We sell soft animal toys through toy shops and supermarkets, and buyers ask for one that performs on the shelf. We want a battery-powered dancing plush llama that sings, shakes its rump, circles its head and turns on the spot.

1. It stands on its own four feet. At rest, with the head anywhere in its swing, it is at most 300 mm tall, 340 mm long and 200 mm wide.
2. It weighs at most 700 g with cells.
3. One press on its flank starts a song with a dance, and a second press stops it. There are three songs.
4. The rump shakes at least 4 times a second and moves the tail tip 20 mm or more each way. The head circles at least twice a second. Each can move alone, or both together.
5. On a smooth floor the whole toy can turn right round within 20 s. On carpet it may stay where it is, but it must not fall over.
6. If a child holds the rump or the head during the dance, nothing breaks, and it carries on when let go.
7. It takes a hand's 70 N for a moment: on the start spot, sideways on a foot, or pulling the head.
8. It runs at 6 V on household AA cells, up to 14.5 mm across and 50.5 mm long. A cell put in backwards does no harm.
9. The user can choose off, play and a shop demonstration.
10. It meets EN 71 and EN 62115. The cells are reached only with a tool, whatever fastens their door cannot get lost, and the cells stay inside in the drop test.
11. We need 300,000 a year, at a factory cost of 7 US dollars or less without cells.

# The design

**What the dance asks of the frame**

1. I plan on 0.6 kg, so the toy weighs 5.9 N. The head takes about 0.1 kg of that and the moving rump about 0.09 kg. The hardest loads come from children: 70 N on the flank, a foot or the head.

2. A leaning head puts one ear about 117 mm out to the side, so the 200 mm width leaves 83 mm for half the body, fur and padding included. Four AA cells lie side by side across the belly at 14.8 mm pitch, which gives 6 V and keeps the weight low. A flat gearbox stands upright above them, with both motors across the body. The chassis is 68 mm wide.

**Turning round without driven feet**

3. A driven wheel under the belly would have to drag four feet round. At a friction of 0.4 and a radius of 55 mm that takes 0.6 × 9.81 × 0.4 × 0.055 = 0.13 N m. It needs a third motor and an opening that picks up hair, so it loses on cost.

4. The circling head does the turning instead. Its centre lies 57 mm up a stem that leans 20°. I estimate that the sprung neck opens this to 29° at 180 rpm. The pull is then 0.1 × 0.028 × 18.8² = 1.0 N at 163 mm height, or 0.16 N m, and the head's own weight, 28 mm off centre, adds 0.03. The feet are 54 mm apart, so the weight holds the toy down with only 5.9 × 0.027 = 0.16 N m. The lightly loaded front feet lift first and slide.

5. At 150 rpm and an estimated 26° the two come to only 0.13 N m, and all feet stay down. So the head runs at 150 rpm while the rump shakes, and at 180 rpm alone to turn the toy.

6. The PA6 soles are crowned 12 mm ahead of each leg. This moves 12/96, an eighth of the weight, from the front pair to the rear. Past 3° of lean the toy stands on rims 86 mm apart, which hold 5.9 × 0.043 = 0.25 N m.

**Rump and head apart, or together**

7. One motor with one-way clutches could drive the rump forwards and the head in reverse, but never both. Two size 130 motors meet the brief. The cost aim decides that both trains share the same pulleys, belt, pinions, wheels and clutch.

8. Each motor gives 1.5 mN m at 9,000 rpm. A round belt reduces this 2.5:1 and keeps the fastest stage free of gear noise. Two spur stages of 12 and 42 teeth follow, 30.6:1 in all. The head adds a 20:32 bevel pair for 49:1.

| | Rump crank | Head shaft |
|---|---|---|
| Speed | 294 rpm | 184 rpm |
| Torque given, at 90% a stage | 33 mN m | 48 mN m |
| Torque needed | about 18 mN m | 20 mN m with the toy on its side |

The rump's need is its weight, 0.09 × 9.81 × 0.06 × 5/24 = 11 mN m, plus about 7 for inertia. The head's is 0.1 × 9.81 × 0.02. Rubbing fur comes on top.

9. A 5 mm crank works a 24 mm arm, so the rump swings asin(5/24) = 12° each way. The tail tip, about 123 mm behind the hinge, moves 25 mm.

**A child's hand on a moving part**

10. A sprung clutch with six V teeth sits on each middle shaft and starts to lift at 20 mN m. I estimate that it lets go by 32. The crank then sees at most 32 × 3.5 × 0.9 = 101 mN m, which is 20 N in the link at mid-stroke. The crank's left bearing carries 26 N on 4 × 4.6 mm, or 1.4 MPa, which suits a plain greased bore in acetal at this low speed. The input shafts turn at 3,600 rpm under the belt's pull, so the load and wear of their bores must still be worked out.

11. At a dead centre the clutch cannot help. I estimate 190 to 270 MPa in the 4 mm crank shaft under 70 N on the rump, still to be tested. Pegs in slots stop the rump 2° past its stroke.

12. A rigid neck would put 70 N × 67 mm = 4.7 N m into its 4 mm shaft, or 750 MPa, and bend it. A coil spring of 1.8 mm wire with six free coils gives 0.5 N m per radian, so the head folds down to the shoulder. The head turns freely on the stem, so the fur does not wind up.

**Feet, cells and start button**

13. The legs screw to the battery box, where cross walls tie each pair. A foot load of 70 N at 36 mm is 2.5 N m at the leg's top.

14. The door has two tabs and a captive M2.5 screw in a brass insert. The plus contacts lie behind a 6.2 mm slot, which passes a 5.5 mm pip but not the flat end of a reversed cell.

15. The flank patch covers a 25 mm cap over a tactile switch. After 0.9 mm the cap lands on the rump shell, which spares the switch.

**Skin that moves**

16. A 14 mm pleat of thin cloth inside the belly hem pays out 28 mm as tail and collar rise. Foam pads let the chest fur slide. A cloth liner keeps loose filling away from the neck.

**Wires**

17. One board stands on the gearbox. Its leads go to the supply, two motors, speaker and button, and no two have the same plug. Only the button's pair crosses a joint, in a slack loop near the hinge. The head has none. The motors start one after the other, so the cells give 1.5 A at most.

**Making**

- Shells, legs, battery box, head core, button cap and door: injection-moulded ABS with draft, mostly with 1.6 mm walls; the door is 2.8 mm thick. At this volume the tools pay, and the low price of ABS suits the large pieces.
- Gearbox, wheels, pulleys and crank: moulded acetal, which runs on steel with little grease. Pinions, link, hub and stem: moulded PA6.
- Paired shells: one round seat locates the left half of the chassis and of the gearbox, and one slot stops it turning. The other seats leave 0.3 mm each way for uneven shrinkage.
- Shafts: headed from wire. Springs: coiled. Contacts: stamped and nickelled.
- Skin: cut, shaped and sewn. Foam pads: die-cut.
- Bought: motors, belts, speaker, switches, connectors, screws, link bush and filling.

**Assembly and service**

1. Build the shafts and the neck, lay them with the motors in the left gearbox half, and close it.
2. Fit pulleys, belts, crank, link and board.
3. Fit the contacts, switch and cells in the battery box.
4. Lay speaker, battery box and gearbox in the right chassis half, plug in, and close.
5. Add the hinge pin and the left rump half, and screw the link to it. Then add the right half with its button, the pads and the legs.
6. Screw on the head core and run the bare mechanism.
7. Fill, dress and sew.

The user can change only the cells. Any other repair means opening a seam.

**Check**

1. Size: met, at about 260 mm tall, 300 long and 170 wide against 300, 340 and 200, each with head and rump at their worst.
2. Mass: met, at about 610 g of the 700 allowed, by summing the pieces.
3. Press to start and stop, three songs: to be tested; the board carries the song memory and the button's input. The toy tips at 5.9 × 43/96 = 2.6 N on the patch, so a firm press needs a hand on the other flank. The tactile switch is therefore a light type that closes at 1.3 N, half of that force; trials on a dressed toy on a smooth floor, where it may slide before it tips, must show before release that this is light enough through fur and pad. The controller acts only on a press that is let go within a second, or a hug would start the song and a hold on the rump would stop it.
4. Dance: to be tested against the drag of the fur. By calculation, good cells give 4.9 shakes a second, 25 mm at the tail and up to 3 head circles a second, separately driven.
5. Turning: to be tested. I estimate 10 to 18 s on a smooth floor. With nearly flat cells it dances without turning. On a gripping floor it rocks, and could fall from about 195 rpm, so the controller must hold the head under 185. That leaves only a twentieth, on an estimate: if the toy falls on carpet in trials, this limit must drop or the soles widen.
6. Held while dancing: to be tested, above all at the crank's dead centre and with a hand over the patch.
7. 70 N: to be tested on foot, head and patch. The doubtful pieces are both rump shells under the patch load, the stem under the head load and the leg's screws under the foot load, so their stresses must be worked out before the tools are cut, and the first mouldings get these tests.
8. AA cells at 6 V: met, with 14.8 mm for a width of 14.5, and 54.4 mm between contacts for a length of 50.5 and the spring. Reversed cell: met, as its flat end, 7 mm or more across, stops at the 6.2 mm slot.
9. Off, play, demonstration: the choice is met with one slide switch of three positions; the controller's program for play and demonstration must still be written and tested.
10. Standards: tool met, as the door's screw needs a driver; captive screw met, as its 5 mm washer cannot pass the door's 2.7 mm hole; the drop and the rest to be tested.
11. Volume: the chosen processes suit 300,000 a year, but mould cavities and sewing hours are still to be worked out. Cost: not costed; pieces and labour must be priced against the 7 dollars before release. Shared trains, plain bearings, timed dances and no third drive serve it.

design.py (build123d, millimetres) builds the pieces and their assembly, and ends with product, the parts list, where each made piece names the folder of its shop programs. Its other words: bodies: what moves as one, the first standing still; joins: how the copies of a body hold; joints: a tree, each at 0 in the pose drawn; holds_by: the pair that keeps a setting, or hand, or load; stops: copies that meet at the end of a range; loops: pins that close a linkage; couples: gears, screws, belts and cables; cables: drawn only; order: each copy with the way it comes from, and how far; show: about six seconds of the product at work; slings: cloth or cord fast to two bodies; yearly: how many are made in a year; spec: the ratings, loads, sizes and flows of such a product; turn: leaves its place by turning; drives: what moves each axis. Part 1 of 3:

FILE: design.py
import bisect
import functools
import itertools
import math
import random

from build123d import *


# ================================================================ axes
NECK_X, NECK_Z = 46, 113  # apex of the cone that the head sweeps
WAIST_X, WAIST_Z = -4, 90  # hinge of the rump
CONE = 20  # lean of the neck stem
LEAN = 207
YAW = -66
SHAKE = 12.1  # swing of the rump each way
LEG_X, LEG_Y = 48, 27

NECK = Pos(NECK_X, 0, NECK_Z)
HUB = NECK * Rot(0, 0, LEAN)
STEM = HUB * Rot(0, CONE, 0)
HEAD = STEM * Rot(0, 0, YAW - LEAN)
LEGS = [Pos(end * LEG_X, side * LEG_Y, 0) * Rot(0, 0, 90 - 90 * end) for end in (1, -1) for side in (-1, 1)]
FEET = [Pos(end * LEG_X, side * LEG_Y, 0) * Rot(0, 0, 90 + 90 * side) for end in (1, -1) for side in (-1, 1)]  # +Y points inboard

# ================================================================ plush
FUR, PLUSH, BACKING, THREAD = 2, 1.5, 1, 0.5  # thickness of the fur, the short plush, the forelock's cloth and the embroidery
PILE, LOCK_WIDE, LOCK_LONG = 4.5, 9, 20  # the pile stands in locks of these sizes
BELLY_Z, SEAM_X, THROAT_Z = 40, 7, 134  # where the body panels end
COLLAR_R, COLLAR_Z, THROAT_R = 30.5, 9, 17  # the seam between head and neck, measured from the apex along the stem; the neck's hem
PLEAT, PLEAT_HIGH, PLEAT_GAP, PLEAT_INSET = 0.5, 14, 0.7, 1.5  # the fold of thin cloth inside the hem, in which the skin's fullness lies
LINER, LINER_Z, LINER_LAP = 0.5, 11, 6  # the cloth that closes the head from below

# A stuffed shape is a blend of lobes: centre, half sizes, fullness (2 is an ellipsoid).
BODY = [((-72, 0, 95), (37, 43, 40), 2.6),
        ((-56, 0, 68), (46, 48, 50), 2.7),
        ((-48, 0, 48), (30, 47, 30), 2.8),
        ((-32, 0, 82), (54, 47, 42), 2.4),
        ((4, 0, 66), (50, 46, 47), 2.7),
        ((44, 0, 75), (42, 46, 44), 2.3),
        ((45, 0, 48), (27, 47, 30), 2.8),
        ((NECK_X, 0, NECK_Z - 8), (34, 34, 46), 2.1)]
HEAD_CENTRE = (4, 0, 57)
SKULL = [((5, 0, 61), (45, 53, 41), 2.3),
         ((7, 0, 44), (43, 53, 34), 2.3),
         ((9, 0, 84), (33, 41, 29), 2.6),
         ((0, 0, 15), (32.5, 32.5, 24), 2)]
FACE = [((6, 0, 57), (46, 54, 49), 2.3),
        ((50, 0, 37), (20, 19, 15), 2.2)]
FACE_EDGE = [(0, 76), (12, 78), (27, 82), (41, 75), (47, 56), (43, 37), (27, 24), (0, 20)]  # half of the seam round the face: across, up
FACE_FLOOR, SNOUT = 24, (12, 0, 37)
TAIL = [((0, 0, 0), (18, 19, 22), 2.2), ((-1, 0, 18), (12.5, 13.5, 15.5), 2)]
EAR = [((0, 0, 22), (14, 15, 27), 1.75), ((0, 0, 6), (12, 12, 20), 2)]
EAR_HOLLOW, EAR_FOLD, EAR_FOLD_LONG = 7, 4, 36
FORELOCK, FORELOCK_R = (35, 39, 27), 38  # half sizes of its backing, and the seat that it stands on
STRAND_D, STRAND_LONG, STRAND_SWEEP = 14, 12.5, 2
FORELOCK_ROWS = [(16, 20), (37, 16), (55, 11), (72, 6)]  # rise and number of its strands
EYE_WIDE, EYE_HIGH, EYE_LINE = 27, 31, 2
PATCH_D, PATCH_X, PATCH_Y, PATCH_Z = 33, -29, 48, 96
SLEEVE_R, SLEEVE_Z = 17.5, 13
HOOF_LONG, HOOF_WIDE, HOOF_Z, HOOF_SLANT, SOLE = 46, 41, 20, 11, 2.4

PATCH_SEAT = Plane((PATCH_X, -PATCH_Y, PATCH_Z), x_dir=(1, 0, 0), z_dir=(0, -1, 0))
TAIL_SEAT = Plane(Pos(-96, 0, 122) * Rot(0, -52, 0))
CROWN_SEAT = Plane(Pos(19, 0, 96) * Rot(0, 24, 0))
EAR_SEATS = [Plane(Pos(HEAD_CENTRE[0], side * 41, 88) * Rot(-side * 46, 0, 0) * Rot(0, 0, side * 46)) for side in (-1, 1)]
EYE_SEATS = [Plane(Pos(44, side * 27, 60) * Rot(0, 0, side * 21) * Rot(0, 87, 0) * Rot(0, 0, 90)) for side in (-1, 1)]
HOOF_RIM = Pos(0, 0, HOOF_Z) * Rot(0, HOOF_SLANT, 0)
HEAD_PLANE = Plane(HEAD)

# ================================================================ frame and drives; under the fur
# Pieces that stand on a cross shaft or part at the middle plane are drawn in side view: x forward, y up, z to the toy's right.
SIDE = Location(Plane.XZ)
WALL, RIB, DRAFT = 1.6, 1.2, 1  # of the mouldings
SCREW_D, PILOT_D, PASS_D, BOSS_D, WELL_D = 2.6, 2.15, 2.9, 5.2, 5.6  # 2.6 mm tapping screws
SEAT, SPIGOT = 3.2, 1.2  # a screw's seat above the parting; the spigot that locates the two halves
PRESS, PLAY, END_PLAY, LEAD_IN = 0.05, 0.1, 0.3, 0.3  # every pressed hub sits on a knurl

# Gears, crank and clutch
MODULE, PINION, WHEEL, SHIFT, BACKLASH, GEAR_FACE = 0.5, 12, 42, 0.3, 0.1, 3
BEVEL_MODULE, BEVEL_PINION, BEVEL_WHEEL, BEVEL_FACE = 0.6, 20, 32, 3
CENTRES = MODULE * (PINION + WHEEL) / 2
MOTOR_PULLEY_R, LARGE_PULLEY_R, BELT, GROOVE_ANGLE = 3.6, 9, 1.5, 40  # on the round belt's middle line: 2.5 to 1
THIN_SHAFT, THICK_SHAFT, HINGE_D = 2, 4, 4
GEAR_Z, MOTOR_Z, CRANK_X, INPUT_ANGLE = 72.5, 71.5, -40, 60
CRANK_R, ARM, LINK, PIN_D, LINK_THICK, BUSH_LONG = 5, 24, 32, 5, 2.5, 4
DETENTS, DETENT_HIGH, DETENT_R = 6, 0.7, 4.5
TOOTH_ENDS = (2, DETENT_R - 0.4)  # radii of the clutch's V teeth
NOTCH_ENDS = (TOOTH_ENDS[0] - END_PLAY, DETENT_R + END_PLAY)

# Places across the gearbox, from its parting to the right
BOX_RIGHT, BOX_LEFT = 19, 11  # inside depth of the two halves
STAGE_1, STAGE_2, WEB = 11.2, 15, 1.4
THRUST, PULLEY_AT, PULLEY_WIDE = 18.5, 21.8, 5.4
SHAFT_FROM, SHAFT_TO, LEFT_BEARING = END_PLAY - BOX_LEFT, 21.6, 8
SPRING_SEAT, CLUTCH_SPRING = 2.2, dict(wire=0.5, outer=4.9, active_coils=6, free_length=12.5, fitted_length=9)
CRANK_AT, CRANK_THICK = -(BOX_LEFT + WALL + END_PLAY), 5.5
LINK_AT = CRANK_AT - CRANK_THICK - 0.2


def polar(centre, length, angle):
    return (centre[0] + length * math.cos(math.radians(angle)), centre[1] + length * math.sin(math.radians(angle)))


def heading(a, b):
    return math.degrees(math.atan2(b[1] - a[1], b[0] - a[0]))


def corner(a, b, opposite):
    """The angle between the sides a and b of a triangle."""
    return math.degrees(math.acos((a * a + b * b - opposite * opposite) / (2 * a * b)))


def train(output_x, way):
    """Shafts of one gear train, from its output toward the middle of the gearbox."""
    output, cluster = (output_x, GEAR_Z), (output_x + way * CENTRES, GEAR_Z)
    return dict(output=output, cluster=cluster, input=polar(cluster, CENTRES, 90 - way * (90 - INPUT_ANGLE)), motor=(output_x + way * 34, MOTOR_Z))


TRAINS = {"rump": train(CRANK_X, 1), "head": train(NECK_X, -1)}
WAIST, CRANK = (WAIST_X, WAIST_Z), TRAINS["rump"]["output"]
STROKE = [corner(ARM, math.dist(WAIST, CRANK), LINK + way * CRANK_R) for way in (-1, 1)]  # 24 degrees apart
RUMP_PIN = polar(WAIST, ARM, heading(WAIST, CRANK) - sum(STROKE) / 2)
CRANK_ANGLE = heading(CRANK, RUMP_PIN) + corner(CRANK_R, math.dist(CRANK, RUMP_PIN), LINK)
CRANK_PIN = polar(CRANK, CRANK_R, CRANK_ANGLE)

# Gearbox and motors
GEARBOX_FLOOR, GEARBOX_TOP, NECK_BEARING_Z = 59.2, 100, 84.4
GEARBOX = [(-57, GEARBOX_FLOOR), (63, GEARBOX_FLOOR), (63, 76), (54, GEARBOX_TOP), (35, GEARBOX_TOP), (35, 91), (20, 91), (17, 84.5), (5.5, 84.5), (3, 95), (-10, 95), (-15, 91), (-44, 91), (-57, 79)]
GEARBOX_SCREWS, GEARBOX_BOSS = [(-53.2, 63), (59.2, 63), (-33, 87.2), (38.8, 96.2)], 6.6
GEARBOX_SPIGOT_D, GEARBOX_ROUND_SEAT, GEARBOX_SLOTTED_SEAT = 4.4, GEARBOX_SCREWS[3], GEARBOX_SCREWS[0]  # two spigots locate the halves
GEARBOX_PEGS, PEG_D, PEG_TAPER = [(-15, 65), (51, 92)], 3, 6
MOTOR_D, MOTOR_FLATS, MOTOR_LONG, MOTOR_NOSE, MOTOR_TAIL = 20, 15, 25, 6, 10  # size 130
MOTOR_TAGS, TAG_LONG = [(7.3, 4.5), (7.3, -4.5)], 2.5
LEAD_WINDOW = [(6.7, 11.4), (-6, 6)]  # beside each motor's tail; its plug passes through

# Chassis, speaker and board
CHASSIS = [(-85, 10), (45.5, 10), (76, 59.5), (76, 90), (66, 103), (-85, 103)]
CHASSIS_HALF, CHASSIS_REAR, CHASSIS_CORNER, CHASSIS_EDGE = 34, -65, 12, 9
CHASSIS_CUT = [(CHASSIS_REAR, BELLY_Z + 0.2), (90, BELLY_Z + 0.2), (90, 110), (-12, 110), (-12, 86), (-18, 81), (-40, 81), (-46, 93), (CHASSIS_REAR, 93)]
CHASSIS_SCREWS = [(40, 53.5), (61, 53), (62, 94.3), (11, 92), (-58, 53)]
ROUND_SEAT, SLOTTED_SEAT, SEAT_ROOM = CHASSIS_SCREWS[3], CHASSIS_SCREWS[4], 0.6  # two spigots locate the left half; room along the slot and round the others
HINGE_RIB, EDGE_RIB = 11, 4  # two ribs tie the hinge's seat to the nearest screw and to the roof; a third lines the open edge behind it
SPEAKER_D, SPEAKER_THICK, SPEAKER_X, SPEAKER_Z = 28, 5, 74, 75
BOARD_LONG, BOARD_WIDE, BOARD_THICK, BOARD_X, BOARD_Z, BOARD_Y = 54, 26, 1.6, 32, 73, 17.6  # it stands on the gearbox and faces outward
BOARD_HOLES, BOARD_SCREW_D, BOARD_PILOT_D = [(-23, 9), (23, -9)], 2.2, 1.75
JST = {"PH": dict(pitch=2, end=1.95, sides=(-2.8, 1.7), high=6, mated=8, amps=2),
       "EH": dict(pitch=2.5, end=2.5, sides=(-2.2, 1.6), high=6, mated=8.1, amps=3),
       "ZH": dict(pitch=1.5, end=1.5, sides=(-2.2, 1.3), high=4.5, mated=5.6, amps=1)}
PLUG_KINDS = {"supply": ("PH", 3), "rump motor": ("EH", 2), "head motor": ("PH", 2), "speaker": ("ZH", 2), "button": ("ZH", 3)}  # series and pins: no two leads have the same plug
PLUGS = {"supply": (-14, -9), "rump motor": (-15.2, 9), "head motor": (-7, 9), "speaker": (-23, -9), "button": (20.5, 9)}  # pin 1 of each socket
PLUG_WINDOW = [(3, 19), (73, 86.5)]  # in the left flank, over the button's socket

# Rump shells and the button behind the patch
RUMP = [(-98, 30), (22, 30), (22, 113), (-98, 128)]
RUMP_HALF, RUMP_CORNER, RUMP_EDGE = 40, 30, 22
RUMP_CUT = [(-110, 72), (-68, 72), (-59, 62), (-45, 62), (-36, 72), (-26, 72), (2.5, 84), (2.5, 96), (-11, 98), (-16, 112), (-27, 114), (-30, 135), (-110, 135)]
RUMP_SCREWS = [(-42, 111), (-78, 109), (-86, 82)]
HINGE_LONG, POST_TAPER = 76, 16
STOP, STOP_D, STOP_SWING = (-52, 72), 8, SHAKE + 2  # a peg on each half of the rump, in a slot of the chassis
BUTTON_SIZE, BUTTON_BODY, BUTTON_HIGH, BUTTON_STEM, BUTTON_AT, BUTTON_TRAVEL = 12, 3.5, 6, 6.6, 36, 0.3
CAP_D, CAP_TRAVEL, CAP_PAD = 25, 0.9, 2
CAP_TOP, CAP_SKIRT = PATCH_Y - FUR - 0.3 - BUTTON_AT, RUMP_HALF + CAP_TRAVEL - BUTTON_AT
BUTTON_LEGS, BUTTON_LEG_LONG = (12.5, 5), 3.5

# Belly, cells, contacts and legs
PAN_LONG, PAN_HALF, PAN_FLOOR, PAN_RIM = 124, CHASSIS_HALF - WALL - 0.2, 1.8, 6.8
TONGUES, TONGUE_LONG = (-42, 0, 42), 20
STOP_RELIEF = 4  # off the upper corners of the rear cross wall, where the rump's stop pegs come down
CELL_PITCH, CELL_LONG, CELL_Z = 14.8, 50.3, 9.6  # AA cell, IEC LR6
CELLS = [(k - 1.5) * CELL_PITCH for k in range(4)]
WELL_X, WELL_Y, WELL_TOP = 30, 28.5, 19
COVER_X, COVER_Y, COVER_THICK, EAR_X, EAR_Y, EAR_R = 31.6, 29.4, 2.8, -37, -6, 4.5
COVER_FACE, TABS, TAB_WIDE, TAB_LONG = PAN_FLOOR - COVER_THICK, (-13, 13), 12, 4.2
HEM_LONG, HEM_ROOT, HEM_TIP = 54, COVER_Y + 0.2 + WALL, 38  # the lips along the door, which hold the edge of the belly's cloth
INSERT_D, INSERT_LONG = 3.5, 5.7  # M2.5 heat-set insert at the size of its hole; its knurl is 0.4 larger and melts into the wall
COVER_SCREW, KEEPER_D, KEEPER_THICK = 8, 5, 0.5  # the screw's length, and the washer that keeps it in the cover
SWITCH_X, SWITCH_Y, SWITCH_LONG, SWITCH_WIDE, SWITCH_HIGH, SWITCH_TRAVEL, SWITCH_KNOB = -37.5, 6.5, 12, 6, 6, 2, 5
SWITCH_LUG, SWITCH_LUGS, SWITCH_POLES = 2.5, (-4.5, -1.5, 1.5, 4.5), {"power": 1.3, "mode": -1.3}  # demonstration, common, off, play
STRIP, CONTACT_HIGH, CONTACT_BACK, DIMPLE_D, DIMPLE_HIGH = 0.4, 15.4, WELL_Y - 0.2, 1.2, 1.4
BRIDGE_WIDE, END_WIDE, LUG_WIDE, LUG_HIGH = 27.8, 13, 3.6, 7
PLUS_Y = CONTACT_BACK - STRIP - DIMPLE_HIGH
CONTACT_SLOT, PIP_SLOT, PIP_RECESS = 1.5, 6.2, 0.6  # an LR6 pip is 5.5 across at most and 1 high at least; the flat minus end is 7 across or more
CELL_SPRING = dict(wire=0.45, outer=4.9, active_coils=4, free_length=9, fitted_length=round(CONTACT_BACK - STRIP + PLUS_Y - CELL_LONG, 2))  # 4.5 to 6 N on cells of 49.2 to 50.5
LEG_TOP_D, FOOT_D, LEG_ROOF, LEG_SCREWS = 25, 31.6, 3, (0, 8)

# Neck and head core
HUB_Z, NECK_SHAFT_Z, NECK_SHAFT_LONG = GEARBOX_TOP, GEAR_Z + 5, 33
HUB_R, COLLAR_FLATS = 4.8, 10.4
STEM_WIRE, STEM_COIL_R, STEM_PITCH, STEM_COILS = 1.8, 4.9, 3, 11
SPRING_FROM, STEM_SPIGOT, THREAD_DEEP, JOURNAL_D, JOURNAL_LONG, CORE_R, SKIRT = 5, 8.4, 0.45, 5.6, 26, 20, -9
STEM_AT = SPRING_FROM + STEM_COILS * STEM_PITCH + STEM_WIRE
CORE_AT = STEM_AT + 2


# ================================================================ plush: stuffed shapes and panels
def step(start, way, length):
    return tuple(a + length * b for a, b in zip(start, way))


def dot(a, b):
    return sum(u * v for u, v in zip(a, b))


def unit(way):
    return step((0, 0, 0), way, 1 / math.hypot(*way))


def between(a, b, part):
    return tuple(u + (v - u) * part for u, v in zip(a, b))


def fade(distance, over=6):
    return min(max(distance / over, 0), 1)


def span(x, y, z):
    return Solid.make_box(x[1] - x[0], y[1] - y[0], z[1] - z[0], Plane((x[0], y[0], z[0])))


def depth(lobes, point):
    """0 in the middle of a stuffed shape, 1 on its skin."""
    return sum((sum(abs((p - c) / r) ** n for p, c, r in zip(point, centre, size)) + 1e-3) ** (-22 / n) for centre, size, n in lobes) ** (-1 / 22)


def reach(inside, start, way, far=90):
    """How far it is from a point inside a shape to its skin."""
    near = 0
    for _ in range(14):
        half = (near + far) / 2
        near, far = (half, far) if inside(step(start, way, half)) else (near, half)
    return near


def within(lobes):
    return lambda point: depth(lobes, point) < 1


@functools.cache
def lock_root(*cell):
    dice = random.Random(str(cell))
    return tuple(c + dice.random() for c in cell)


def lock(point):
    """Height of the pile at a point, 0 to 1: locks that lie down and back, alike left and right."""
    x, y, z = point
    spot = ((0.87 * x - 0.5 * z) / LOCK_WIDE, abs(y) / LOCK_WIDE, (0.5 * x + 0.87 * z) / LOCK_LONG)
    i, j, k = (math.floor(v - 0.5) for v in spot)
    return max(0, 1 - min(math.dist(spot, lock_root(i + a, j + b, k + c)) for a in (0, 1) for b in (0, 1) for c in (0, 1)) / 0.9)


def skin_point(inside, start, way):
    return step(start, way, reach(inside, start, way))


def toward(points, centre):
    return [unit(step(p, centre, -1)) for p in points]


def equator(plane, count):
    return [step(tuple(plane.x_dir * math.cos(a)), tuple(plane.y_dir), math.sin(a)) for a in (2 * math.pi * k / count for k in range(count))]


def dome(inside, plane, count, rows, crown=None):
    """Sections of a stuffed shape, from a plane through it up to its crown."""
    start = tuple(plane.origin)
    up = unit(step(crown, start, -1)) if crown else tuple(plane.z_dir)
    return [[skin_point(inside, start, unit(step(step((0, 0, 0), way, math.cos(e)), up, math.sin(e)))) for way in equator(plane, count)] for e in (math.pi / 2 * k / rows for k in range(rows))]


def normals(rings):
    """The way out at every point of the sections, and the way in which they follow each other."""
    rings, count = [[Vector(p) for p in ring] for ring in rings], len(rings[0])
    up = (rings[0][count // 3] - rings[0][0]).cross(rings[0][2 * count // 3] - rings[0][0]).normalized()
    out = [[(ring[(i + 1) % count] - ring[i - 1]).cross(after[i] - before[i]).normalized() for i in range(count)] for before, ring, after in zip(rings[:1] + rings, rings, rings[1:] + rings[-1:])]
    out[0] = [(level := way - up * way.dot(up)) / max(level.length ** 2, 0.5) for way in out[0]]
    return [[tuple(way) for way in ring] for ring in out], tuple(up)


def furred(rings, pile=lambda point: 0, seats=(), thick=FUR):
    """Raises the locks, which even out at the crown, and flattens the seats (plane, radius) on which other pieces are sewn."""
    ways, up = normals(rings)
    rings = [[step(p, way, pile(p) * (lock(p) + (0.35 - lock(p)) * fade(j + 6 - len(rings), 3))) for p, way in zip(*pair)] for j, pair in enumerate(zip(rings, ways))]
    for plane, radius in seats:
        centre, normal = tuple(plane.origin - plane.z_dir * thick / 2), tuple(plane.z_dir)

        def seated(point, way):
            high = dot(step(point, centre, -1), normal)
            return step(point, way, -max(0, high - max(0, math.dist(step(point, normal, -high), centre) - radius)) / max(dot(way, normal), 0.5))
        rings = [[seated(p, way) for p, way in zip(*pair)] for pair in zip(rings, ways)]
    level = sum(dot(p, up) for p in rings[-1]) / len(rings[-1])
    return [*rings[:-1], [step(p, up, level - dot(p, up)) for p in rings[-1]]]


def eased(rings):
    """Rounds the folds between sections."""
    return [rings[0], *([between(b, between(a, c, 0.5), 0.5) for a, b, c in zip(*three)] for three in zip(rings, rings[1:], rings[2:])), rings[-1]]


def spaced(rings, rows):
    """As many sections as rows, at even steps along every meridian."""
    meridians = []
    for line in zip(*rings):
        run = [0, *itertools.accumulate(math.dist(a, b) for a, b in zip(line, line[1:]))]
        spots = [(min(bisect.bisect(run, s := run[-1] * k / (rows - 1)), len(run) - 1), s) for k in range(rows)]
        meridians.append([between(line[i - 1], line[i], (s - run[i - 1]) / (run[i] - run[i - 1])) for i, s in spots])
    return list(zip(*meridians))


def lofted(rings, lift=0):
    """The solid through the sections, lift outside them."""
    ways, up = normals(rings)
    ways[-1] = [step(up, step(way, up, -dot(way, up)), 1 / (1 + max(dot(way, up), 0))) for way in ways[-1]]
    rings = [[step(p, way, lift) for p, way in zip(*pair)] for pair in zip(rings, ways)]
    first, last = ([between(a, b, 0.12) for a, b in zip(*pair)] for pair in (rings[:2], rings[:-3:-1]))  # close sections keep both ends calm
    lines = [Edge.make_spline(ring, periodic=True, parameters=list(range(len(ring) + 1))) for ring in (rings[0], first, *rings[1:-1], last, rings[-1])]
    return Solid.make_loft([Wire([line]) for line in lines])


def cloth(rings, thick):
    """A panel of that thickness about the sections, open at the first."""
    sides = []
    for way in (1, -1):
        faces = lofted(rings, way * thick / 2).faces()
        mouth = faces.filter_by(GeomType.PLANE).sort_by_distance(rings[0][0])[0]
        sides.append((mouth.outer_wire(), [face for face in faces if face != mouth]))
    return Solid(Shell([Face(sides[0][0], [sides[1][0]]), *sides[0][1], *sides[1][1]])).fix()


def panel(rings, thick, trim=None):
    """A panel, shaped over its pad and cut off at its seams."""
    with BuildPart() as part:
        add(cloth(rings, thick))
        if trim:
            add(trim, mode=Mode.INTERSECT)
    return part.part


# ---------------------------------------------------------------- body fur
HEAD_AXES = [tuple(way) for way in (HEAD_PLANE.x_dir, HEAD_PLANE.y_dir, HEAD_PLANE.z_dir)]


def from_head(point):
    """About how far a point of the body lies from the head's skin."""
    local = [dot(step(point, (NECK_X, 0, NECK_Z), -1), way) for way in HEAD_AXES]
    return max((depth(SKULL, local) - 1) * 32 - FUR, COLLAR_Z - local[2]) if point[2] > 85 else 99


def in_body(part):
    """The chest (part 1) or the rump (part -1), a little past the seam. The cheek presses a hollow into the shoulder."""
    return lambda p: (p[0] - SEAM_X) * part > -8 and p[2] > BELLY_Z - 8 and depth(BODY, p) < 1 and from_head(p) > 1.5 * FUR


def body_pile(point):
    return PILE * fade(point[2] - BELLY_Z + 1) * fade(from_head(point) - 1.5 * FUR, 8)


def neck_ring(radius, high, count):
    """A ring round the leaning stem, from the back round by the right."""
    return [tuple((STEM * Rot(0, 0, 180 - LEAN + 360 * k / count) * Pos(radius, 0, high)).position) for k in range(count)]


def chest_sections(count, rows):
    """From under the belly seam up to the groove under the head."""
    level, groove = equator(Plane((0, 0, 0), x_dir=(-1, 0, 0)), count), neck_ring(COLLAR_R - FUR / 2, COLLAR_Z - 2 * FUR, count)
    low, high = (NECK_X - 4, 0, BELLY_Z - 5), (NECK_X - 4, 0, 74)
    rings = [[skin_point(in_body(1), between(low, high, min(k / 30, 1)), unit(between(a, b, (k / 60) ** 1.6))) for a, b in zip(level, toward(groove, high))] for k in range(59)]
    return spaced(rings + [groove], rows)


@functools.cache
def chest_rings(count=108):
    """Inside the head the fur is gathered round the stem."""
    collar = neck_ring(COLLAR_R - FUR / 2, COLLAR_Z, count)
    throat = [step((*(STEM * Pos(0, 0, THROAT_Z - NECK_Z)).position,)[:2] + (THROAT_Z + 4,), way, THROAT_R) for way in equator(Plane((0, 0, 0), x_dir=(-1, 0, 0)), count)]
    rings = chest_sections(count, 28) + [[between(a, b, k / 6) for a, b in zip(collar, throat)] for k in range(7)]
    return furred(rings[:21] + eased(rings[21:]), body_pile)


def rump_plane(side):
    return Plane((-52, 0, 84), x_dir=(0, 0, -1), z_dir=(0, side, 0))


@functools.cache
def rump_rings(side):
    return furred(dome(in_body(-1), rump_plane(side), 108, 27, (PATCH_X, side * PATCH_Y, PATCH_Z)), body_pile, [(TAIL_SEAT, 21)] + [(PATCH_SEAT, PATCH_D / 2 + 2)] * (side < 0))


def body_panel(side, part):
    if part > 0:
        return panel(chest_rings(), FUR, span((SEAM_X, 150), sorted((0, side * 70)), (BELLY_Z, THROAT_Z)))
    return panel(rump_rings(side), FUR, span((-150, SEAM_X), (-70, 70), (BELLY_Z, 160)))


def make_chest_fur_right():
    return body_panel(-1, 1)


def make_chest_fur_left():
    return body_panel(1, 1)


def make_rump_fur_right():
    return body_panel(-1, -1)


def make_rump_fur_left():
    return body_panel(1, -1)


def belly_rays():
    """Where the body's outline is taken round the belly: from x on the middle plane, and which way."""
    ways, flank = equator(Plane.XY, 28), (-36, -18, 0, 18, 36)
    return [*((LEG_X, way) for way in ways[:8]), *((x, (0, 1, 0)) for x in flank[::-1]), *((-LEG_X, way) for way in ways[7:22]), *((x, (0, -1, 0)) for x in flank), *((LEG_X, way) for way in ways[21:])]


def body_outline(z, inset=0):
    """The body's outline at that height, inset square to the skin."""
    points = []
    for x, way in belly_rays():
        point = skin_point(within(BODY), (x, 0, z), way)
        u, v, w = unit([depth(BODY, step(point, axis, 0.1)) - depth(BODY, step(point, axis, -0.1)) for axis in ((1, 0, 0), (0, 1, 0), (0, 0, 1))])
        points.append(step(point, (u, v, 0), -inset / (1 - w * w)))
    return Wire([Edge.make_spline(points, periodic=True, parameters=list(range(len(points) + 1)))])


def pleat_ridge(lift):
    """The ridge that the pleat is folded over, lift outside its inner face."""
    half, foot, top = PLEAT_GAP / 2 + lift, BELLY_Z - 3, BELLY_Z + PLEAT_HIGH - PLEAT + lift
    outer, inner = ([body_outline(foot + (top - foot) * k / 4, PLEAT_INSET + way * half) for k in range(5)] for way in (-1, 1))
    return Solid(Shell([*(Face(outer[k], [inner[k]]) for k in (0, -1)), *(face for lines in (outer, inner) for face in Shell.make_loft(lines).faces())])).fix()


def make_belly_pleat():
    """The skin is sewn to the belly through this fold, which pays out 28 mm: the tail end rises by 22, and the collar by 21 on each side in turn."""
    with BuildPart() as pleat:
        add(pleat_ridge(PLEAT))
        split(bisect_by=Plane.XY.offset(BELLY_Z))
        add(pleat_ridge(0), mode=Mode.SUBTRACT)
    return pleat.part


@functools.cache
def tail_rings():
    return furred(dome(within(TAIL), Plane.XY, 40, 14), lambda point: PILE * fade(point[2]))


def make_tail():
    return panel(tail_rings(), FUR)


def patch_pad(lift):
    """The patch with its raised, stitched border, lift outside its inner face."""
    bead, cove, field = 1, 3, 0.1
    middle = PATCH_D / 2 - PLUSH - bead
    start = middle - math.sqrt((bead + cove) ** 2 - (field + cove) ** 2)
    turn = between((middle, 0), (start, field + cove), (bead + lift) / (bead + cove))
    with BuildPart() as pad:
        with BuildSketch(Plane.XZ):
            with BuildLine():
                Polyline((middle + bead + lift, 0), (middle + bead + lift, -6), (0, -6), (0, field + lift), (start, field + lift))
                RadiusArc((start, field + lift), turn, lift - cove)
                RadiusArc(turn, (middle + bead + lift, 0), bead + lift)
            make_face()
        revolve(axis=Axis.Z)
    return pad.part


def make_button_patch():
    with BuildPart() as patch:
        add(patch_pad(PLUSH))
        add(patch_pad(0), mode=Mode.SUBTRACT)
        split(bisect_by=Plane.XY)
    return patch.part


# ---------------------------------------------------------------- head fur
HEAD_POINTS = 104
HEAD_SEATS = [(CROWN_SEAT, FORELOCK_R), *((seat, 17) for seat in EAR_SEATS)]


def head_pile(point):
    return PILE * fade(point[2] - COLLAR_Z - 2, 10)


@functools.cache
def face_seam(gap):
    """Points of the seam round the face, gap outside it."""
    half = [(HEAD_CENTRE[0], y, z) for y, z in FACE_EDGE]
    line = Edge.make_spline([(x, -y, z) for x, y, z in half[:-1]] + half[:0:-1], periodic=True)
    flat = [tuple(p + (p - Vector(HEAD_CENTRE)).normalized() * gap) for p in line.positions([k / HEAD_POINTS for k in range(HEAD_POINTS)])]
    return [step(p, (1, 0, 0), reach(within(FACE[:1]), p, (1, 0, 0))) for p in flat]


def hem(ring, level, rows=5):
    """Sections from the edge of a panel, turned in toward the middle of the head, down to the floor of the face's recess."""
    return [[step(p, way, (level - p[0]) / way[0] * k / rows) for p, way in zip(ring, toward(face_seam(0), HEAD_CENTRE))] for k in range(1, rows + 1)]


@functools.cache
def head_rings(way):
    """Sections of the back (way -1) or of the front (way 1) of the head."""
    plane = Plane(HEAD_CENTRE, x_dir=(0, 0, 1), z_dir=(way, 0, 0))
    if way < 0:
        return furred(dome(within(SKULL), plane, HEAD_POINTS, 24), head_pile, HEAD_SEATS)
    rings = [[skin_point(within(SKULL), HEAD_CENTRE, unit(between(a, b, k / 16))) for a, b in zip(equator(plane, HEAD_POINTS), toward(face_seam(FUR / 2), HEAD_CENTRE))] for k in range(18)]
    rings = furred(rings, head_pile, HEAD_SEATS)[:-1]
    rings = spaced(rings + hem(rings[-1], FACE_FLOOR - FUR / 2), 22)
    return rings[:9] + eased(rings[9:])


HEAD_TRIM = span((-70, 70), (-70, 70), (COLLAR_Z, 120))


def make_head_fur_front():
    return panel(head_rings(1), FUR, HEAD_TRIM)


def make_head_fur_back():
    return panel(head_rings(-1), FUR, HEAD_TRIM)


def liner_pad(lift, foot=LINER_Z - 2, top=CORE_AT + SKIRT + LINER_LAP + 2):
    """The funnel under the head, lift outside its inner face."""
    rim, throat, skirt = COLLAR_R + 0.9 - LINER + lift, CORE_R - WALL - 0.2 - LINER + lift, CORE_AT + SKIRT - 0.5
    return turned([(0, foot), (rim, foot), (rim, LINER_Z + 1 + lift / 4), (throat, skirt + lift / 4), (throat, top), (0, top)])


def make_head_liner():
    """Sewn into the head's rim and glued inside the core's skirt, it keeps the filling from the stem."""
    with BuildPart() as liner:
        add(liner_pad(LINER, LINER_Z, CORE_AT + SKIRT + LINER_LAP))
        add(liner_pad(0), mode=Mode.SUBTRACT)
    return liner.part


def in_face(point):
    """The embroidery of the eyes keeps the plush flat; the muzzle stands out between them."""
    flat = all(dot(step(point, tuple(seat.origin), -1), tuple(seat.z_dir)) < -PLUSH / 2 for seat in EYE_SEATS)
    return flat and depth(FACE[:1], point) < 1 or depth(FACE[1:], point) < 1


@functools.cache
def face_rings():
    nose = [step((1, 0, 0), way, 0.06) for way in equator(Plane(SNOUT, x_dir=(0, 0, 1), z_dir=(1, 0, 0)), HEAD_POINTS)]
    rings = [[skin_point(in_face, SNOUT, unit(between(a, b, k / 30))) for a, b in zip(toward(face_seam(-PLUSH / 2), SNOUT), nose)] for k in range(31)]
    edge = hem(rings[0], FACE_FLOOR)[-1]
    rings = spaced([edge, [step(p, (1, 0, 0), 4) for p in edge], *rings], 32)
    return furred(eased(rings[:14]) + rings[14:])


def make_face_panel():
    return panel(face_rings(), PLUSH)


def eye_sketch(side):
    """The dark stitching of an eye. The white of the face shows through its openings."""
    with BuildSketch() as eye:
        Ellipse(EYE_WIDE / 2, EYE_HIGH / 2)
        for x, y, turn in ((12, 4, 22), (13, 0, -8)):
            with BuildLine(Pos(side * x, y) * Rot(0, 0, side * turn)):
                ThreePointArc((0, -2.2), (side * 3.8, -0.8), (side * 5.8, 2.8))
                Line((side * 5.8, 2.8), (side * 5, 3))
                ThreePointArc((side * 5, 3), (side * 2.8, 1.6), (0, 2))
                Line((0, 2), (0, -2.2))
            make_face()
        with BuildSketch(mode=Mode.SUBTRACT):
            Ellipse(EYE_WIDE / 2 - EYE_LINE, EYE_HIGH / 2 - EYE_LINE)
            with Locations((2, -2)):
                Ellipse(EYE_WIDE / 2 - 3.2, EYE_HIGH / 2 - 3, mode=Mode.SUBTRACT)
        with Locations((-2, 2)):
            Ellipse(2.8, 4.2, mode=Mode.SUBTRACT)
        with Locations((7, -7)):
            Circle(1.9, mode=Mode.SUBTRACT)
    return eye.sketch


def make_eye_right():
    with BuildPart() as eye:
        extrude(eye_sketch(-1), THREAD)
    return eye.part


def make_eye_left():
    with BuildPart() as eye:
        extrude(eye_sketch(1), THREAD)
    return eye.part


EAR_PLANE = Plane((0, 0, 18), x_dir=(0, 0, -1), z_dir=(-1, 0, 0))
EAR_TRIM = span((-30, 30), (-30, 30), (0, 60))


@functools.cache
def ear_rings():
    return furred(spaced(dome(within(EAR), EAR_PLANE, 40, 20), 10), lambda point: PILE / 2 * fade(-point[0], 5))


@functools.cache
def lining_rings():
    """The lining is gathered in a fold that runs up from the ear's root."""
    inset = (FUR + PLUSH) / 2
    rings = spaced(dome(within([(centre, (EAR_HOLLOW, wide - inset, long - inset), n) for centre, (_, wide, long), n in EAR]), EAR_PLANE, 40, 30), 14)
    return furred([[(x * (1 - EAR_FOLD / EAR_HOLLOW * math.exp(-(y / EAR_FOLD) ** 2) * fade(EAR_FOLD_LONG - z, EAR_FOLD_LONG)), y, z) for x, y, z in ring] for ring in rings])


def make_ear():
    return panel(ear_rings(), FUR, EAR_TRIM)


def make_ear_lining():
    return panel(lining_rings(), PLUSH, EAR_TRIM)


def forelock_spot(rise, turn):
    """A point of the forelock's backing, and the way out from it."""
    e, a = math.radians(rise), math.radians(turn)
    way = (math.cos(e) * math.cos(a), math.cos(e) * math.sin(a), math.sin(e))
    return tuple(w * size for w, size in zip(way, FORELOCK)), way


@functools.cache
def forelock_rings():
    dice, strands = random.Random(2), [(forelock_spot(90, 0)[0], (STRAND_SWEEP, 0, STRAND_LONG))]
    for row, (rise, count) in enumerate(FORELOCK_ROWS):
        for k in range(count):
            turn = 360 * (k + row / 2 + dice.uniform(-0.1, 0.1)) / count
            way = forelock_spot(rise + dice.uniform(-12, 8), turn + dice.uniform(-14, 14))[1]
            strands.append((forelock_spot(rise, turn)[0], step((STRAND_SWEEP, 0, 0), way, STRAND_LONG * dice.uniform(0.75, 1.25))))

    def raised(point):
        lifts = [(pile, math.cos(math.pi * far / STRAND_D) ** 2 * fade(point[2], 4)) for root, pile in strands if (far := math.dist(point, root)) < STRAND_D / 2]
        return functools.reduce(lambda p, lift: step(p, *lift), lifts, point)
    return furred([[raised(forelock_spot(88.5 * j / 29, 360 * k / 132)[0]) for k in range(132)] for j in range(30)])


def make_forelock():
    return panel(forelock_rings(), BACKING)


# ---------------------------------------------------------------- sleeves and hooves
@functools.cache
def sleeve_rings():
    """The sleeve is tight inside the hoof and hangs in folds above it."""
    def radius(a, z):
        return SLEEVE_R - PLUSH / 2 + fade(z - HOOF_Z - 5, 5) * (0.9 + 0.9 * math.sin(z / 2.4 + 2.5 * math.cos(a) + math.sin(2 * a)))
    turns = [2 * math.pi * k / 24 for k in range(24)]
    return [[(radius(a, z) * math.cos(a), radius(a, z) * math.sin(a), z) for a in turns] for z in range(SLEEVE_Z, BELLY_Z + 8, 3)]


def make_leg_sleeve():
    return panel(sleeve_rings(), PLUSH, span((-30, 30), (-30, 30), (0, BELLY_Z - PLUSH)))


@functools.cache
def hoof_last(lift):
    """The hoof, lift outside its inner face, hanging below its slanted rim, which lies at z = 0."""
    rows = [(SOLE + PLUSH - lift, -2.5), (SOLE + 3, -0.5), (SOLE + 6, 0), (SLEEVE_Z - 1, -1)]
    with BuildPart() as last:
        for z, inset in rows:
            with BuildSketch(Plane.XY.offset(z)):
                Ellipse(HOOF_LONG / 2 - PLUSH + inset + lift * (0.5 if z < SOLE + 3 else 1), HOOF_WIDE / 2 - PLUSH + inset * 0.8 + lift * (0.5 if z < SOLE + 3 else 1))
        for z in (SLEEVE_Z + 4, SLEEVE_Z + 9, SLEEVE_Z + 14, SLEEVE_Z + 19):
            with BuildSketch(Plane.XY.offset(z)):
                Ellipse(SLEEVE_R + lift + (1.2 if z < SLEEVE_Z + 5 else 0.01), SLEEVE_R + lift + (0.3 if z < SLEEVE_Z + 5 else 0))
        loft()
    return last.part.moved(HOOF_RIM.inverse())


def make_hoof():
    with BuildPart() as hoof:
        add(hoof_last(PLUSH))
        add(hoof_last(0), mode=Mode.SUBTRACT)
        split(bisect_by=Plane.XY, keep=Keep.BOTTOM)
    return hoof.part


# ================================================================ frame and drives: features
def rise(length, angle=DRAFT / 2):
    return abs(length) * math.tan(math.radians(angle))


def turned(profile, at=(0, 0)):
    """A profile of (radius, z) revolved about an upright axis."""
    return Solid.revolve(Face(Wire.make_polygon([(r, 0, z) for r, z in profile])), 360, Axis.Z).moved(Pos(*at))


def rod(d, z0, z1, at=(0, 0)):
    return turned([(0, z0), (d / 2, z0), (d / 2, z1), (0, z1)], at)


def boss(d, tip, root, at=(0, 0), taper=0.6):
    """d across at its tip, with draft toward its root."""
    return turned([(0, tip), (d / 2, tip), (d / 2 + rise(root - tip, taper), root), (0, root)], at)


def bore(d, mouth, end, at=(0, 0), lead=LEAD_IN):
    """A hole with a lead-in at its mouth."""
    way = math.copysign(lead, end - mouth)
    return turned([(0, mouth), (d / 2 + lead, mouth), (d / 2, mouth + way), (d / 2, end), (0, end)], at)


def pilot(mouth, end, at=(0, 0), d=PILOT_D):
    """The cored hole for a tapping screw, with draft."""
    r = d / 2
    return turned([(0, mouth), (r + 0.3, mouth), (r, mouth + math.copysign(0.3, end - mouth)), (r - rise(end - mouth, 0.55), end), (0, end)], at)


def rib(x, y, tip, root):
    """A rib or pad of that size at its tip, with draft toward its root."""
    grow = rise(root - tip, 0.6)
    ends = [Wire.make_polygon([(x[0] - g, y[0] - g, z), (x[1] + g, y[0] - g, z), (x[1] + g, y[1] + g, z), (x[0] - g, y[1] + g, z)]) for g, z in ((0, tip), (grow, root))]
    return Solid.make_loft(ends, ruled=True)


def about(centre, size):
    return (centre - size / 2, centre + size / 2)


def outline(points, radius, inset=0):
    with BuildSketch() as sketch:
        Polygon(*points, align=None)
        fillet(sketch.vertices(), radius)
        if inset:
            offset(amount=-inset)
    return sketch.sketch


def tub(points, radius, depth, edge, inset=0):
    """The body of a half shell, from the parting up; with inset, the room inside it."""
    with BuildPart() as body:
        extrude(outline(points, radius, inset), depth - inset, dir=(0, 0, 1), taper=DRAFT)
        if edge > inset:
            fillet(body.edges().group_by(Axis.Z)[-1], edge - inset)
    return body.part


def trimmer(points, depth):
    """What is kept of a half shell; its cut edges have draft."""
    with BuildPart() as kept:
        extrude(outline(points, 3).moved(Pos(0, 0, -2)), depth + 9, dir=(0, 0, 1), taper=0.6)
    return kept.part


def screw_post(side, at, depth):
    """A hollow post of a half shell. The screw goes in through the post of side 1, and clamps the spigot of the other on its seat."""
    r = WELL_D / 2 + 1.3
    tip = [(0, 0), (r, 0)] if side > 0 else [(0, -SPIGOT), (BOSS_D / 2, -SPIGOT), (BOSS_D / 2, 0), (r - 1, 0), (r - 1 + rise(5, 1), 5), (r, 6)]
    return turned([*tip, (r + rise(depth, 0.6), depth), (0, depth)], at)


def screw_well(side, at, depth):
    return boss(WELL_D, SEAT if side > 0 else 7.5, depth + 1, at)


def screw_holes(side, at):
    return [rod(PASS_D, 0, SEAT, at), bore(BOSS_D + PLAY, 0, SPIGOT, at)] if side > 0 else [pilot(-SPIGOT, 7.5, at)]


def slotted_seat(d, end, at, round_seat, lead=LEAD_IN):
    """For a spigot of that diameter. It points at the round seat, so that it only keeps the left half from turning."""
    with BuildPart() as seat:
        for grow, deep, taper in ((0, end, 0), (lead, lead, 45)):
            with BuildSketch(Pos(*at)):
                SlotOverall(d + SEAT_ROOM + 2 * grow, d + PLAY + 2 * grow, rotation=heading(at, round_seat))
            extrude(amount=deep, taper=taper)
    return seat.part


# ---------------------------------------------------------------- gears and shafts
def flank_angle(teeth, module, shift, radius):
    """Half the angle that an involute tooth of 20 degrees spans at that radius."""
    pitch, pressure = teeth * module / 2, math.radians(20)
    here = math.acos(min(pitch * math.cos(pressure) / radius, 1))
    half = module * (math.pi / 4 + shift * math.tan(pressure)) - BACKLASH / 4
    return math.degrees(half / pitch + math.tan(pressure) - pressure - math.tan(here) + here)


def flank_points(teeth, module, shift):
    """Root, start of the involute, its middle and the tip, as (radius, half angle)."""
    pitch = teeth * module / 2
    root, tip = pitch - module * (1.25 - shift), pitch + module * (1 + shift)
    start = max(pitch * math.cos(math.radians(20)), root + 0.1)
    return [(r, flank_angle(teeth, module, shift, r)) for r in (root, start, (start * 3 + tip * 2) / 5, tip)]


def gear_sketch(teeth, shift):
    """A spur gear with a tooth on +X."""
    flank, edges = flank_points(teeth, MODULE, shift), []
    for k in range(teeth):
        up, down = ([polar((0, 0), r, 360 * k / teeth + way * a) for r, a in flank] for way in (-1, 1))
        following = polar((0, 0), flank[0][0], 360 * (k + 1) / teeth - flank[0][1])
        edges += [Edge.make_line(*up[:2]), Edge.make_three_point_arc(*up[1:]), Edge.make_line(up[3], down[3]),
                  Edge.make_three_point_arc(*down[:0:-1]), Edge.make_line(down[1], down[0]), Edge.make_line(down[0], following)]
    return Face(Wire(edges))


def detent_teeth(base, inner, outer):
    """The V teeth of an overload clutch, or their notches, with flanks of 45 degrees."""
    profile = Face(Wire.make_polygon([(inner, -DETENT_HIGH - 0.2, base - 0.2), (inner, DETENT_HIGH + 0.2, base - 0.2), (inner, 0.15, base + DETENT_HIGH - 0.15), (inner, -0.15, base + DETENT_HIGH - 0.15)]))
    return [Solid.extrude(profile, (outer - inner, 0, 0)).moved(Rot(0, 0, 360 * k / DETENTS)) for k in range(DETENTS)]


WHEEL_RECESS_R = MODULE * (WHEEL / 2 - 1.25 - SHIFT) - 1.5


def make_input_pinion():
    with BuildPart() as pinion:
        extrude(gear_sketch(PINION, SHIFT), GEAR_FACE + 1.4, dir=(0, 0, 1))
        add(boss(4.4, THRUST - STAGE_1 + 1, GEAR_FACE + 1.4))
        add(bore(THIN_SHAFT - PRESS, 0, THRUST - STAGE_1 + 1), mode=Mode.SUBTRACT)
    return pinion.part


def make_clutch_wheel():
    """Free on its shaft; the spring presses its V teeth into the clutch pinion."""
    with BuildPart() as wheel:
        extrude(gear_sketch(WHEEL, -SHIFT), GEAR_FACE, dir=(0, 0, 1))
        add(boss(2 * WHEEL_RECESS_R, WEB, GEAR_FACE), mode=Mode.SUBTRACT)
        add(detent_teeth(WEB, *TOOTH_ENDS))
        add(rod(3.75, -2.5, 0))
        add(bore(THIN_SHAFT + PLAY, WEB, -2.5), mode=Mode.SUBTRACT)
    return wheel.part


CLUTCH_FLANGE = STAGE_2 - 0.5 - STAGE_1 - WEB

def make_clutch_pinion():
    """Its notches pass the teeth's inner ends and run out through the rim, so that the teeth bear on their flanks only."""
    with BuildPart() as pinion:
        add(rod(2 * DETENT_R, 0, CLUTCH_FLANGE))
        extrude(gear_sketch(PINION, SHIFT).moved(Pos(0, 0, CLUTCH_FLANGE)), THRUST - STAGE_2 + 0.5, dir=(0, 0, 1))
        add(detent_teeth(0, *NOTCH_ENDS), mode=Mode.SUBTRACT)
        add(bore(THIN_SHAFT - PRESS, 0, THRUST - STAGE_1 - WEB), mode=Mode.SUBTRACT)
    return pinion.part


OUTPUT_HUB_D, OUTPUT_HUB = THICK_SHAFT + 3.6, 0.4


def make_output_wheel():
    with BuildPart() as wheel:
        extrude(gear_sketch(WHEEL, -SHIFT), GEAR_FACE, dir=(0, 0, 1))
        add(boss(2 * WHEEL_RECESS_R, WEB, GEAR_FACE), mode=Mode.SUBTRACT)
        add(rod(OUTPUT_HUB_D, -OUTPUT_HUB, THRUST - STAGE_2))
        add(bore(THICK_SHAFT - PRESS, THRUST - STAGE_2, -OUTPUT_HUB), mode=Mode.SUBTRACT)
    return wheel.part


def bevel_gaps(teeth, mate):
    """The gaps of a straight bevel gear whose apex is the origin, with one on +X: the spur gear of the back cone, drawn toward the apex."""
    cone, length = math.atan2(teeth, mate), BEVEL_MODULE * math.hypot(teeth, mate) / 2
    virtual = teeth / math.cos(cone)
    pitch, flank = virtual * BEVEL_MODULE / 2, flank_points(virtual, BEVEL_MODULE, 0)
    flank.append((flank[-1][0] + 0.3, flank[-1][1]))
    out, along = Vector(math.cos(cone), 0, -math.sin(cone)), Vector(math.sin(cone), 0, math.cos(cone))

    def section(size):
        flat = [[polar((-pitch, 0), r, way * (180 / virtual - a)) for r, a in flank] for way in (-1, 1)]
        a, b = ([(along * length + out * u + Vector(0, v, 0)) * size for u, v in points] for points in flat)
        return Wire([Edge.make_line(a[0], a[1]), Edge.make_three_point_arc(*a[1:4]), Edge.make_line(a[3], a[4]), Edge.make_line(a[4], b[4]),
                     Edge.make_line(b[4], b[3]), Edge.make_three_point_arc(*b[3:0:-1]), Edge.make_line(b[1], b[0]), Edge.make_line(b[0], a[0])])
    gap = Solid.make_loft([section(0.66), section(1.2)], ruled=True)
    return [gap.moved(Rot(0, 0, 360 * k / teeth)) for k in range(teeth)]


def bevel_tips(teeth, mate):
    """Inner and outer corner of a bevel gear's tips, as (radius, distance from the apex)."""
    cone, length = math.atan2(teeth, mate), BEVEL_MODULE * math.hypot(teeth, mate) / 2
    outer = (BEVEL_MODULE * (teeth / 2 + math.cos(cone)), BEVEL_MODULE * (mate / 2 - math.sin(cone)))
    return [tuple(v * (1 - BEVEL_FACE / length) for v in outer), outer]


BEVEL_PINION_BACK, BEVEL_WHEEL_BACK = 10.4, 8


def make_bevel_pinion():
    inner, outer = bevel_tips(BEVEL_PINION, BEVEL_WHEEL)
    with BuildPart() as pinion:
        add(turned([(0, 4), (3.1, 4), (3.2, inner[1] + 0.5), (inner[0] - 1, inner[1] + 0.5), inner, outer, (outer[0], BEVEL_PINION_BACK), (0, BEVEL_PINION_BACK)]))
        add(bevel_gaps(BEVEL_PINION, BEVEL_WHEEL), mode=Mode.SUBTRACT)
        add(bore(THICK_SHAFT - PRESS, BEVEL_PINION_BACK, 4), mode=Mode.SUBTRACT)
    return pinion.part


def make_bevel_wheel():
    inner, outer = bevel_tips(BEVEL_WHEEL, BEVEL_PINION)
    floor, top = NECK_SHAFT_Z - GEAR_Z, NECK_BEARING_Z - GEAR_Z - 0.2
    with BuildPart() as wheel:
        add(turned([(0, floor), (inner[0] - 0.6, floor), inner, outer, (outer[0], BEVEL_WHEEL_BACK), (3.8, BEVEL_WHEEL_BACK), (3.7, top), (0, top)]))
        add(bevel_gaps(BEVEL_WHEEL, BEVEL_PINION), mode=Mode.SUBTRACT)
        add(bore(THICK_SHAFT - PRESS, top, floor), mode=Mode.SUBTRACT)
    return wheel.part


GROOVE_AT, GROOVE_OVER, GROOVE_UNDER = PULLEY_WIDE - 2, 0.8, 1.1


def groove_half(height):
    """Half the width of the V groove, so far outside the belt's middle line."""
    return (BELT / 2 / math.sin(math.radians(GROOVE_ANGLE / 2)) + height) * math.tan(math.radians(GROOVE_ANGLE / 2))


def pulley_profile(radius):
    """The rim of a pulley, from its inner face to its outer. The belt wedges between the flanks, clear of the floor, and passes twice the torque that opens the clutch."""
    groove = [(radius + height, GROOVE_AT + way * groove_half(height)) for height, way in ((GROOVE_OVER, -1), (-GROOVE_UNDER, -1), (-GROOVE_UNDER, 1), (GROOVE_OVER, 1))]
    return [(radius + GROOVE_OVER, GROOVE_AT - 2), *groove, (radius + GROOVE_OVER, PULLEY_WIDE)]


def make_motor_pulley():
    with BuildPart() as pulley:
        add(turned([(0, 0), (2.4, 0), (2.4, GROOVE_AT - 2), *pulley_profile(MOTOR_PULLEY_R), (0, PULLEY_WIDE)]))
        add(bore(THIN_SHAFT - PRESS, 0, PULLEY_WIDE), mode=Mode.SUBTRACT)
    return pulley.part


def make_large_pulley():
    with BuildPart() as pulley:
        add(turned([(0, 0), (2.5, 0), (2.5, GROOVE_AT - 2), *pulley_profile(LARGE_PULLEY_R), (LARGE_PULLEY_R - 2.4, PULLEY_WIDE), (LARGE_PULLEY_R - 2.5, GROOVE_AT - 0.5),
                    (2.6, GROOVE_AT - 0.5), (2.5, PULLEY_WIDE), (0, PULLEY_WIDE)]))
        add(bore(THIN_SHAFT - PRESS, 0, PULLEY_WIDE), mode=Mode.SUBTRACT)
    return pulley.part


def two_ended(r0, r1, apart):
    """The outline round two circles on the X axis."""
    turn = math.degrees(math.acos((r0 - r1) / apart))
    a, b = ([polar((x, 0), r, way * turn) for way in (1, -1)] for x, r in ((0, r0), (apart, r1)))
    return Face(Wire([Edge.make_three_point_arc(a[0], (-r0, 0), a[1]), Edge.make_line(a[1], b[1]), Edge.make_three_point_arc(b[1], (apart + r1, 0), b[0]), Edge.make_line(b[0], a[0])]))


def make_belt():
    apart = math.dist(TRAINS["rump"]["input"], TRAINS["rump"]["motor"])
    path = two_ended(LARGE_PULLEY_R, MOTOR_PULLEY_R, apart).outer_wire()
    with BuildPart() as belt:
        with BuildSketch(Plane(path @ 0, z_dir=path % 0)):
            Circle(BELT / 2)
        sweep(path=path)
    return belt.part


# Diameter, from, to, the upset collar's from and to, and the seats, whose light knurl passes through the bearings
SHAFTS = {"input": (THIN_SHAFT, SHAFT_FROM, PULLEY_AT + PULLEY_WIDE, None, [(STAGE_1 - 1, THRUST), (PULLEY_AT + 0.4, PULLEY_AT + PULLEY_WIDE - 0.4)]),
          "clutch": (THIN_SHAFT, SHAFT_FROM, SHAFT_TO, (SPRING_SEAT - 0.8, SPRING_SEAT), [(STAGE_1 + WEB + 0.4, THRUST - 0.2)]),
          "bevel": (THICK_SHAFT, SHAFT_FROM, SHAFT_TO, None, [(4, THRUST - 0.2)]),
          "crank": (THICK_SHAFT, CRANK_AT - CRANK_THICK + 0.2, SHAFT_TO, (END_PLAY - LEFT_BEARING, END_PLAY + 1 - LEFT_BEARING), [(CRANK_AT - CRANK_THICK + 0.6, CRANK_AT - 0.2), (STAGE_2 - OUTPUT_HUB, THRUST - 0.2)]),
          "neck": (THICK_SHAFT, 0, NECK_SHAFT_LONG, None, [(0.4, 6.4), (HUB_Z - NECK_SHAFT_Z + 0.4, NECK_SHAFT_LONG - 0.4)]),
          "hinge": (HINGE_D, -HINGE_LONG / 2, HINGE_LONG / 2, None, [])}
COLLAR_PROUD = 1.5


def shaft_profile(name):
    d, start, end, collar, _ = SHAFTS[name]
    upset = [(d / 2, collar[0]), (d / 2 + COLLAR_PROUD, collar[0]), (d / 2 + COLLAR_PROUD, collar[1]), (d / 2, collar[1])] if collar else []
    return [(0, start), (d / 2 - 0.3, start), (d / 2, start + 0.3), *upset, (d / 2, end - 0.3), (d / 2 - 0.3, end), (0, end)]


def shaft(name):
    with BuildPart() as part:
        with BuildSketch(Plane.XZ):
            Polygon(*shaft_profile(name), align=None)
        revolve(axis=Axis.Z)
    return part.part


def make_input_shaft():
    return shaft("input")


def make_clutch_shaft():
    return shaft("clutch")


def make_bevel_shaft():
    return shaft("bevel")


def make_crank_shaft():
    return shaft("crank")


def make_neck_shaft():
    return shaft("neck")


def make_hinge_pin():
    return shaft("hinge")


def coil(sizes):
    with BuildPart() as spring:
        with BuildSketch():
            Circle(sizes["outer"] / 2)
            Circle(sizes["outer"] / 2 - sizes["wire"], mode=Mode.SUBTRACT)
        extrude(amount=sizes["fitted_length"])
    return spring.part


def make_clutch_spring():
    return coil(CLUTCH_SPRING)


def make_cell_spring():
    return coil(CELL_SPRING)


def helix_turns(wire, radius, start, count):
    """Turns of the stem's coil, each from +X round to +X."""
    path = Edge.make_helix(STEM_PITCH, STEM_PITCH, radius)
    turn = Solid.sweep(Face(Wire.make_circle(wire / 2, Plane(path @ 0, z_dir=path % 0))), path, is_frenet=True)
    return [turn.moved(Pos(0, 0, start + k * STEM_PITCH)) for k in range(count)]


def make_stem_spring():
    """Screwed onto hub and stem. The coils between them bend through 80 degrees without a set, and by then the head lies on the shoulder."""
    path = Edge.make_helix(STEM_PITCH, STEM_COILS * STEM_PITCH, STEM_COIL_R, (0, 0, STEM_WIRE / 2))
    with BuildPart() as spring:
        with BuildSketch(Plane(path @ 0, z_dir=path % 0)):
            Circle(STEM_WIRE / 2)
        sweep(path=path, is_frenet=True)
    return spring.part


CRANK_HUB_R = THICK_SHAFT / 2 + 2.2


def make_crank():
    """Its pin points to -Z."""
    top = -CRANK_THICK - LINK_THICK - 0.4
    with BuildPart() as crank:
        extrude(two_ended(CRANK_HUB_R, 3.3, CRANK_R), CRANK_THICK, dir=(0, 0, -1), taper=DRAFT)
        add(rod(PIN_D, -CRANK_THICK, top, (CRANK_R, 0)))
        add([bore(THICK_SHAFT - PRESS, 0, -CRANK_THICK), pilot(top, 0, (CRANK_R, 0))], mode=Mode.SUBTRACT)
    return crank.part


def make_link():
    with BuildPart() as link:
        with BuildSketch():
            with Locations((0, 0), (LINK, 0)):
                Circle(PIN_D / 2 + 2)
            with Locations((LINK / 2, 0)):
                Rectangle(LINK, 5)
            fillet([v for v in vertices() if abs(abs(v.Y) - 2.5) < 0.01], 3)
        extrude(amount=LINK_THICK)
        add([bore(PIN_D + 2 * PLAY, LINK_THICK, 0, (x, 0)) for x in (0, LINK)], mode=Mode.SUBTRACT)
    return link.part


# ---------------------------------------------------------------- gearbox
TAIL_FLOOR = MOTOR_LONG - BOX_RIGHT + 2.4


def on_board(x, y):
    """A point of the board in side view."""
    return (BOARD_X - x, BOARD_Z + y)


BOARD_POSTS = [on_board(*hole) for hole in BOARD_HOLES]


def gearbox_pockets(side):
    """What is cored from outside: the screws' posts, or the seats of the motors' tails."""
    if side > 0:
        return [boss(2.8, 7.5, BOX_RIGHT + WALL + 1, at) for at in GEARBOX_SCREWS]
    return [boss(MOTOR_TAIL - 1, TAIL_FLOOR, BOX_LEFT + WALL + 1, shafts["motor"]) for shafts in TRAINS.values()]


def neck_bore():
    return Solid.make_cylinder((THICK_SHAFT + PLAY) / 2, 30, Plane((NECK_X, GEAR_Z + 5, 0), z_dir=(0, 1, 0)))


def gearbox_holes(at):
    """In the left half only the seat beside the neck shaft fits its spigot all round; the other seats and screw holes leave room for unlike shrinkage."""
    outside, deep, lead = BOX_LEFT + WALL, SPIGOT + 0.2, 0.2
    if at == GEARBOX_ROUND_SEAT:
        return [boss(PASS_D, outside, 0, at), bore(GEARBOX_SPIGOT_D + PLAY, 0, deep, at, lead)]
    seat = slotted_seat(GEARBOX_SPIGOT_D, deep, at, GEARBOX_ROUND_SEAT, lead) if at == GEARBOX_SLOTTED_SEAT else bore(GEARBOX_SPIGOT_D + SEAT_ROOM, 0, deep, at, lead)
    return [boss(SCREW_D + SEAT_ROOM, outside, 0, at), seat]
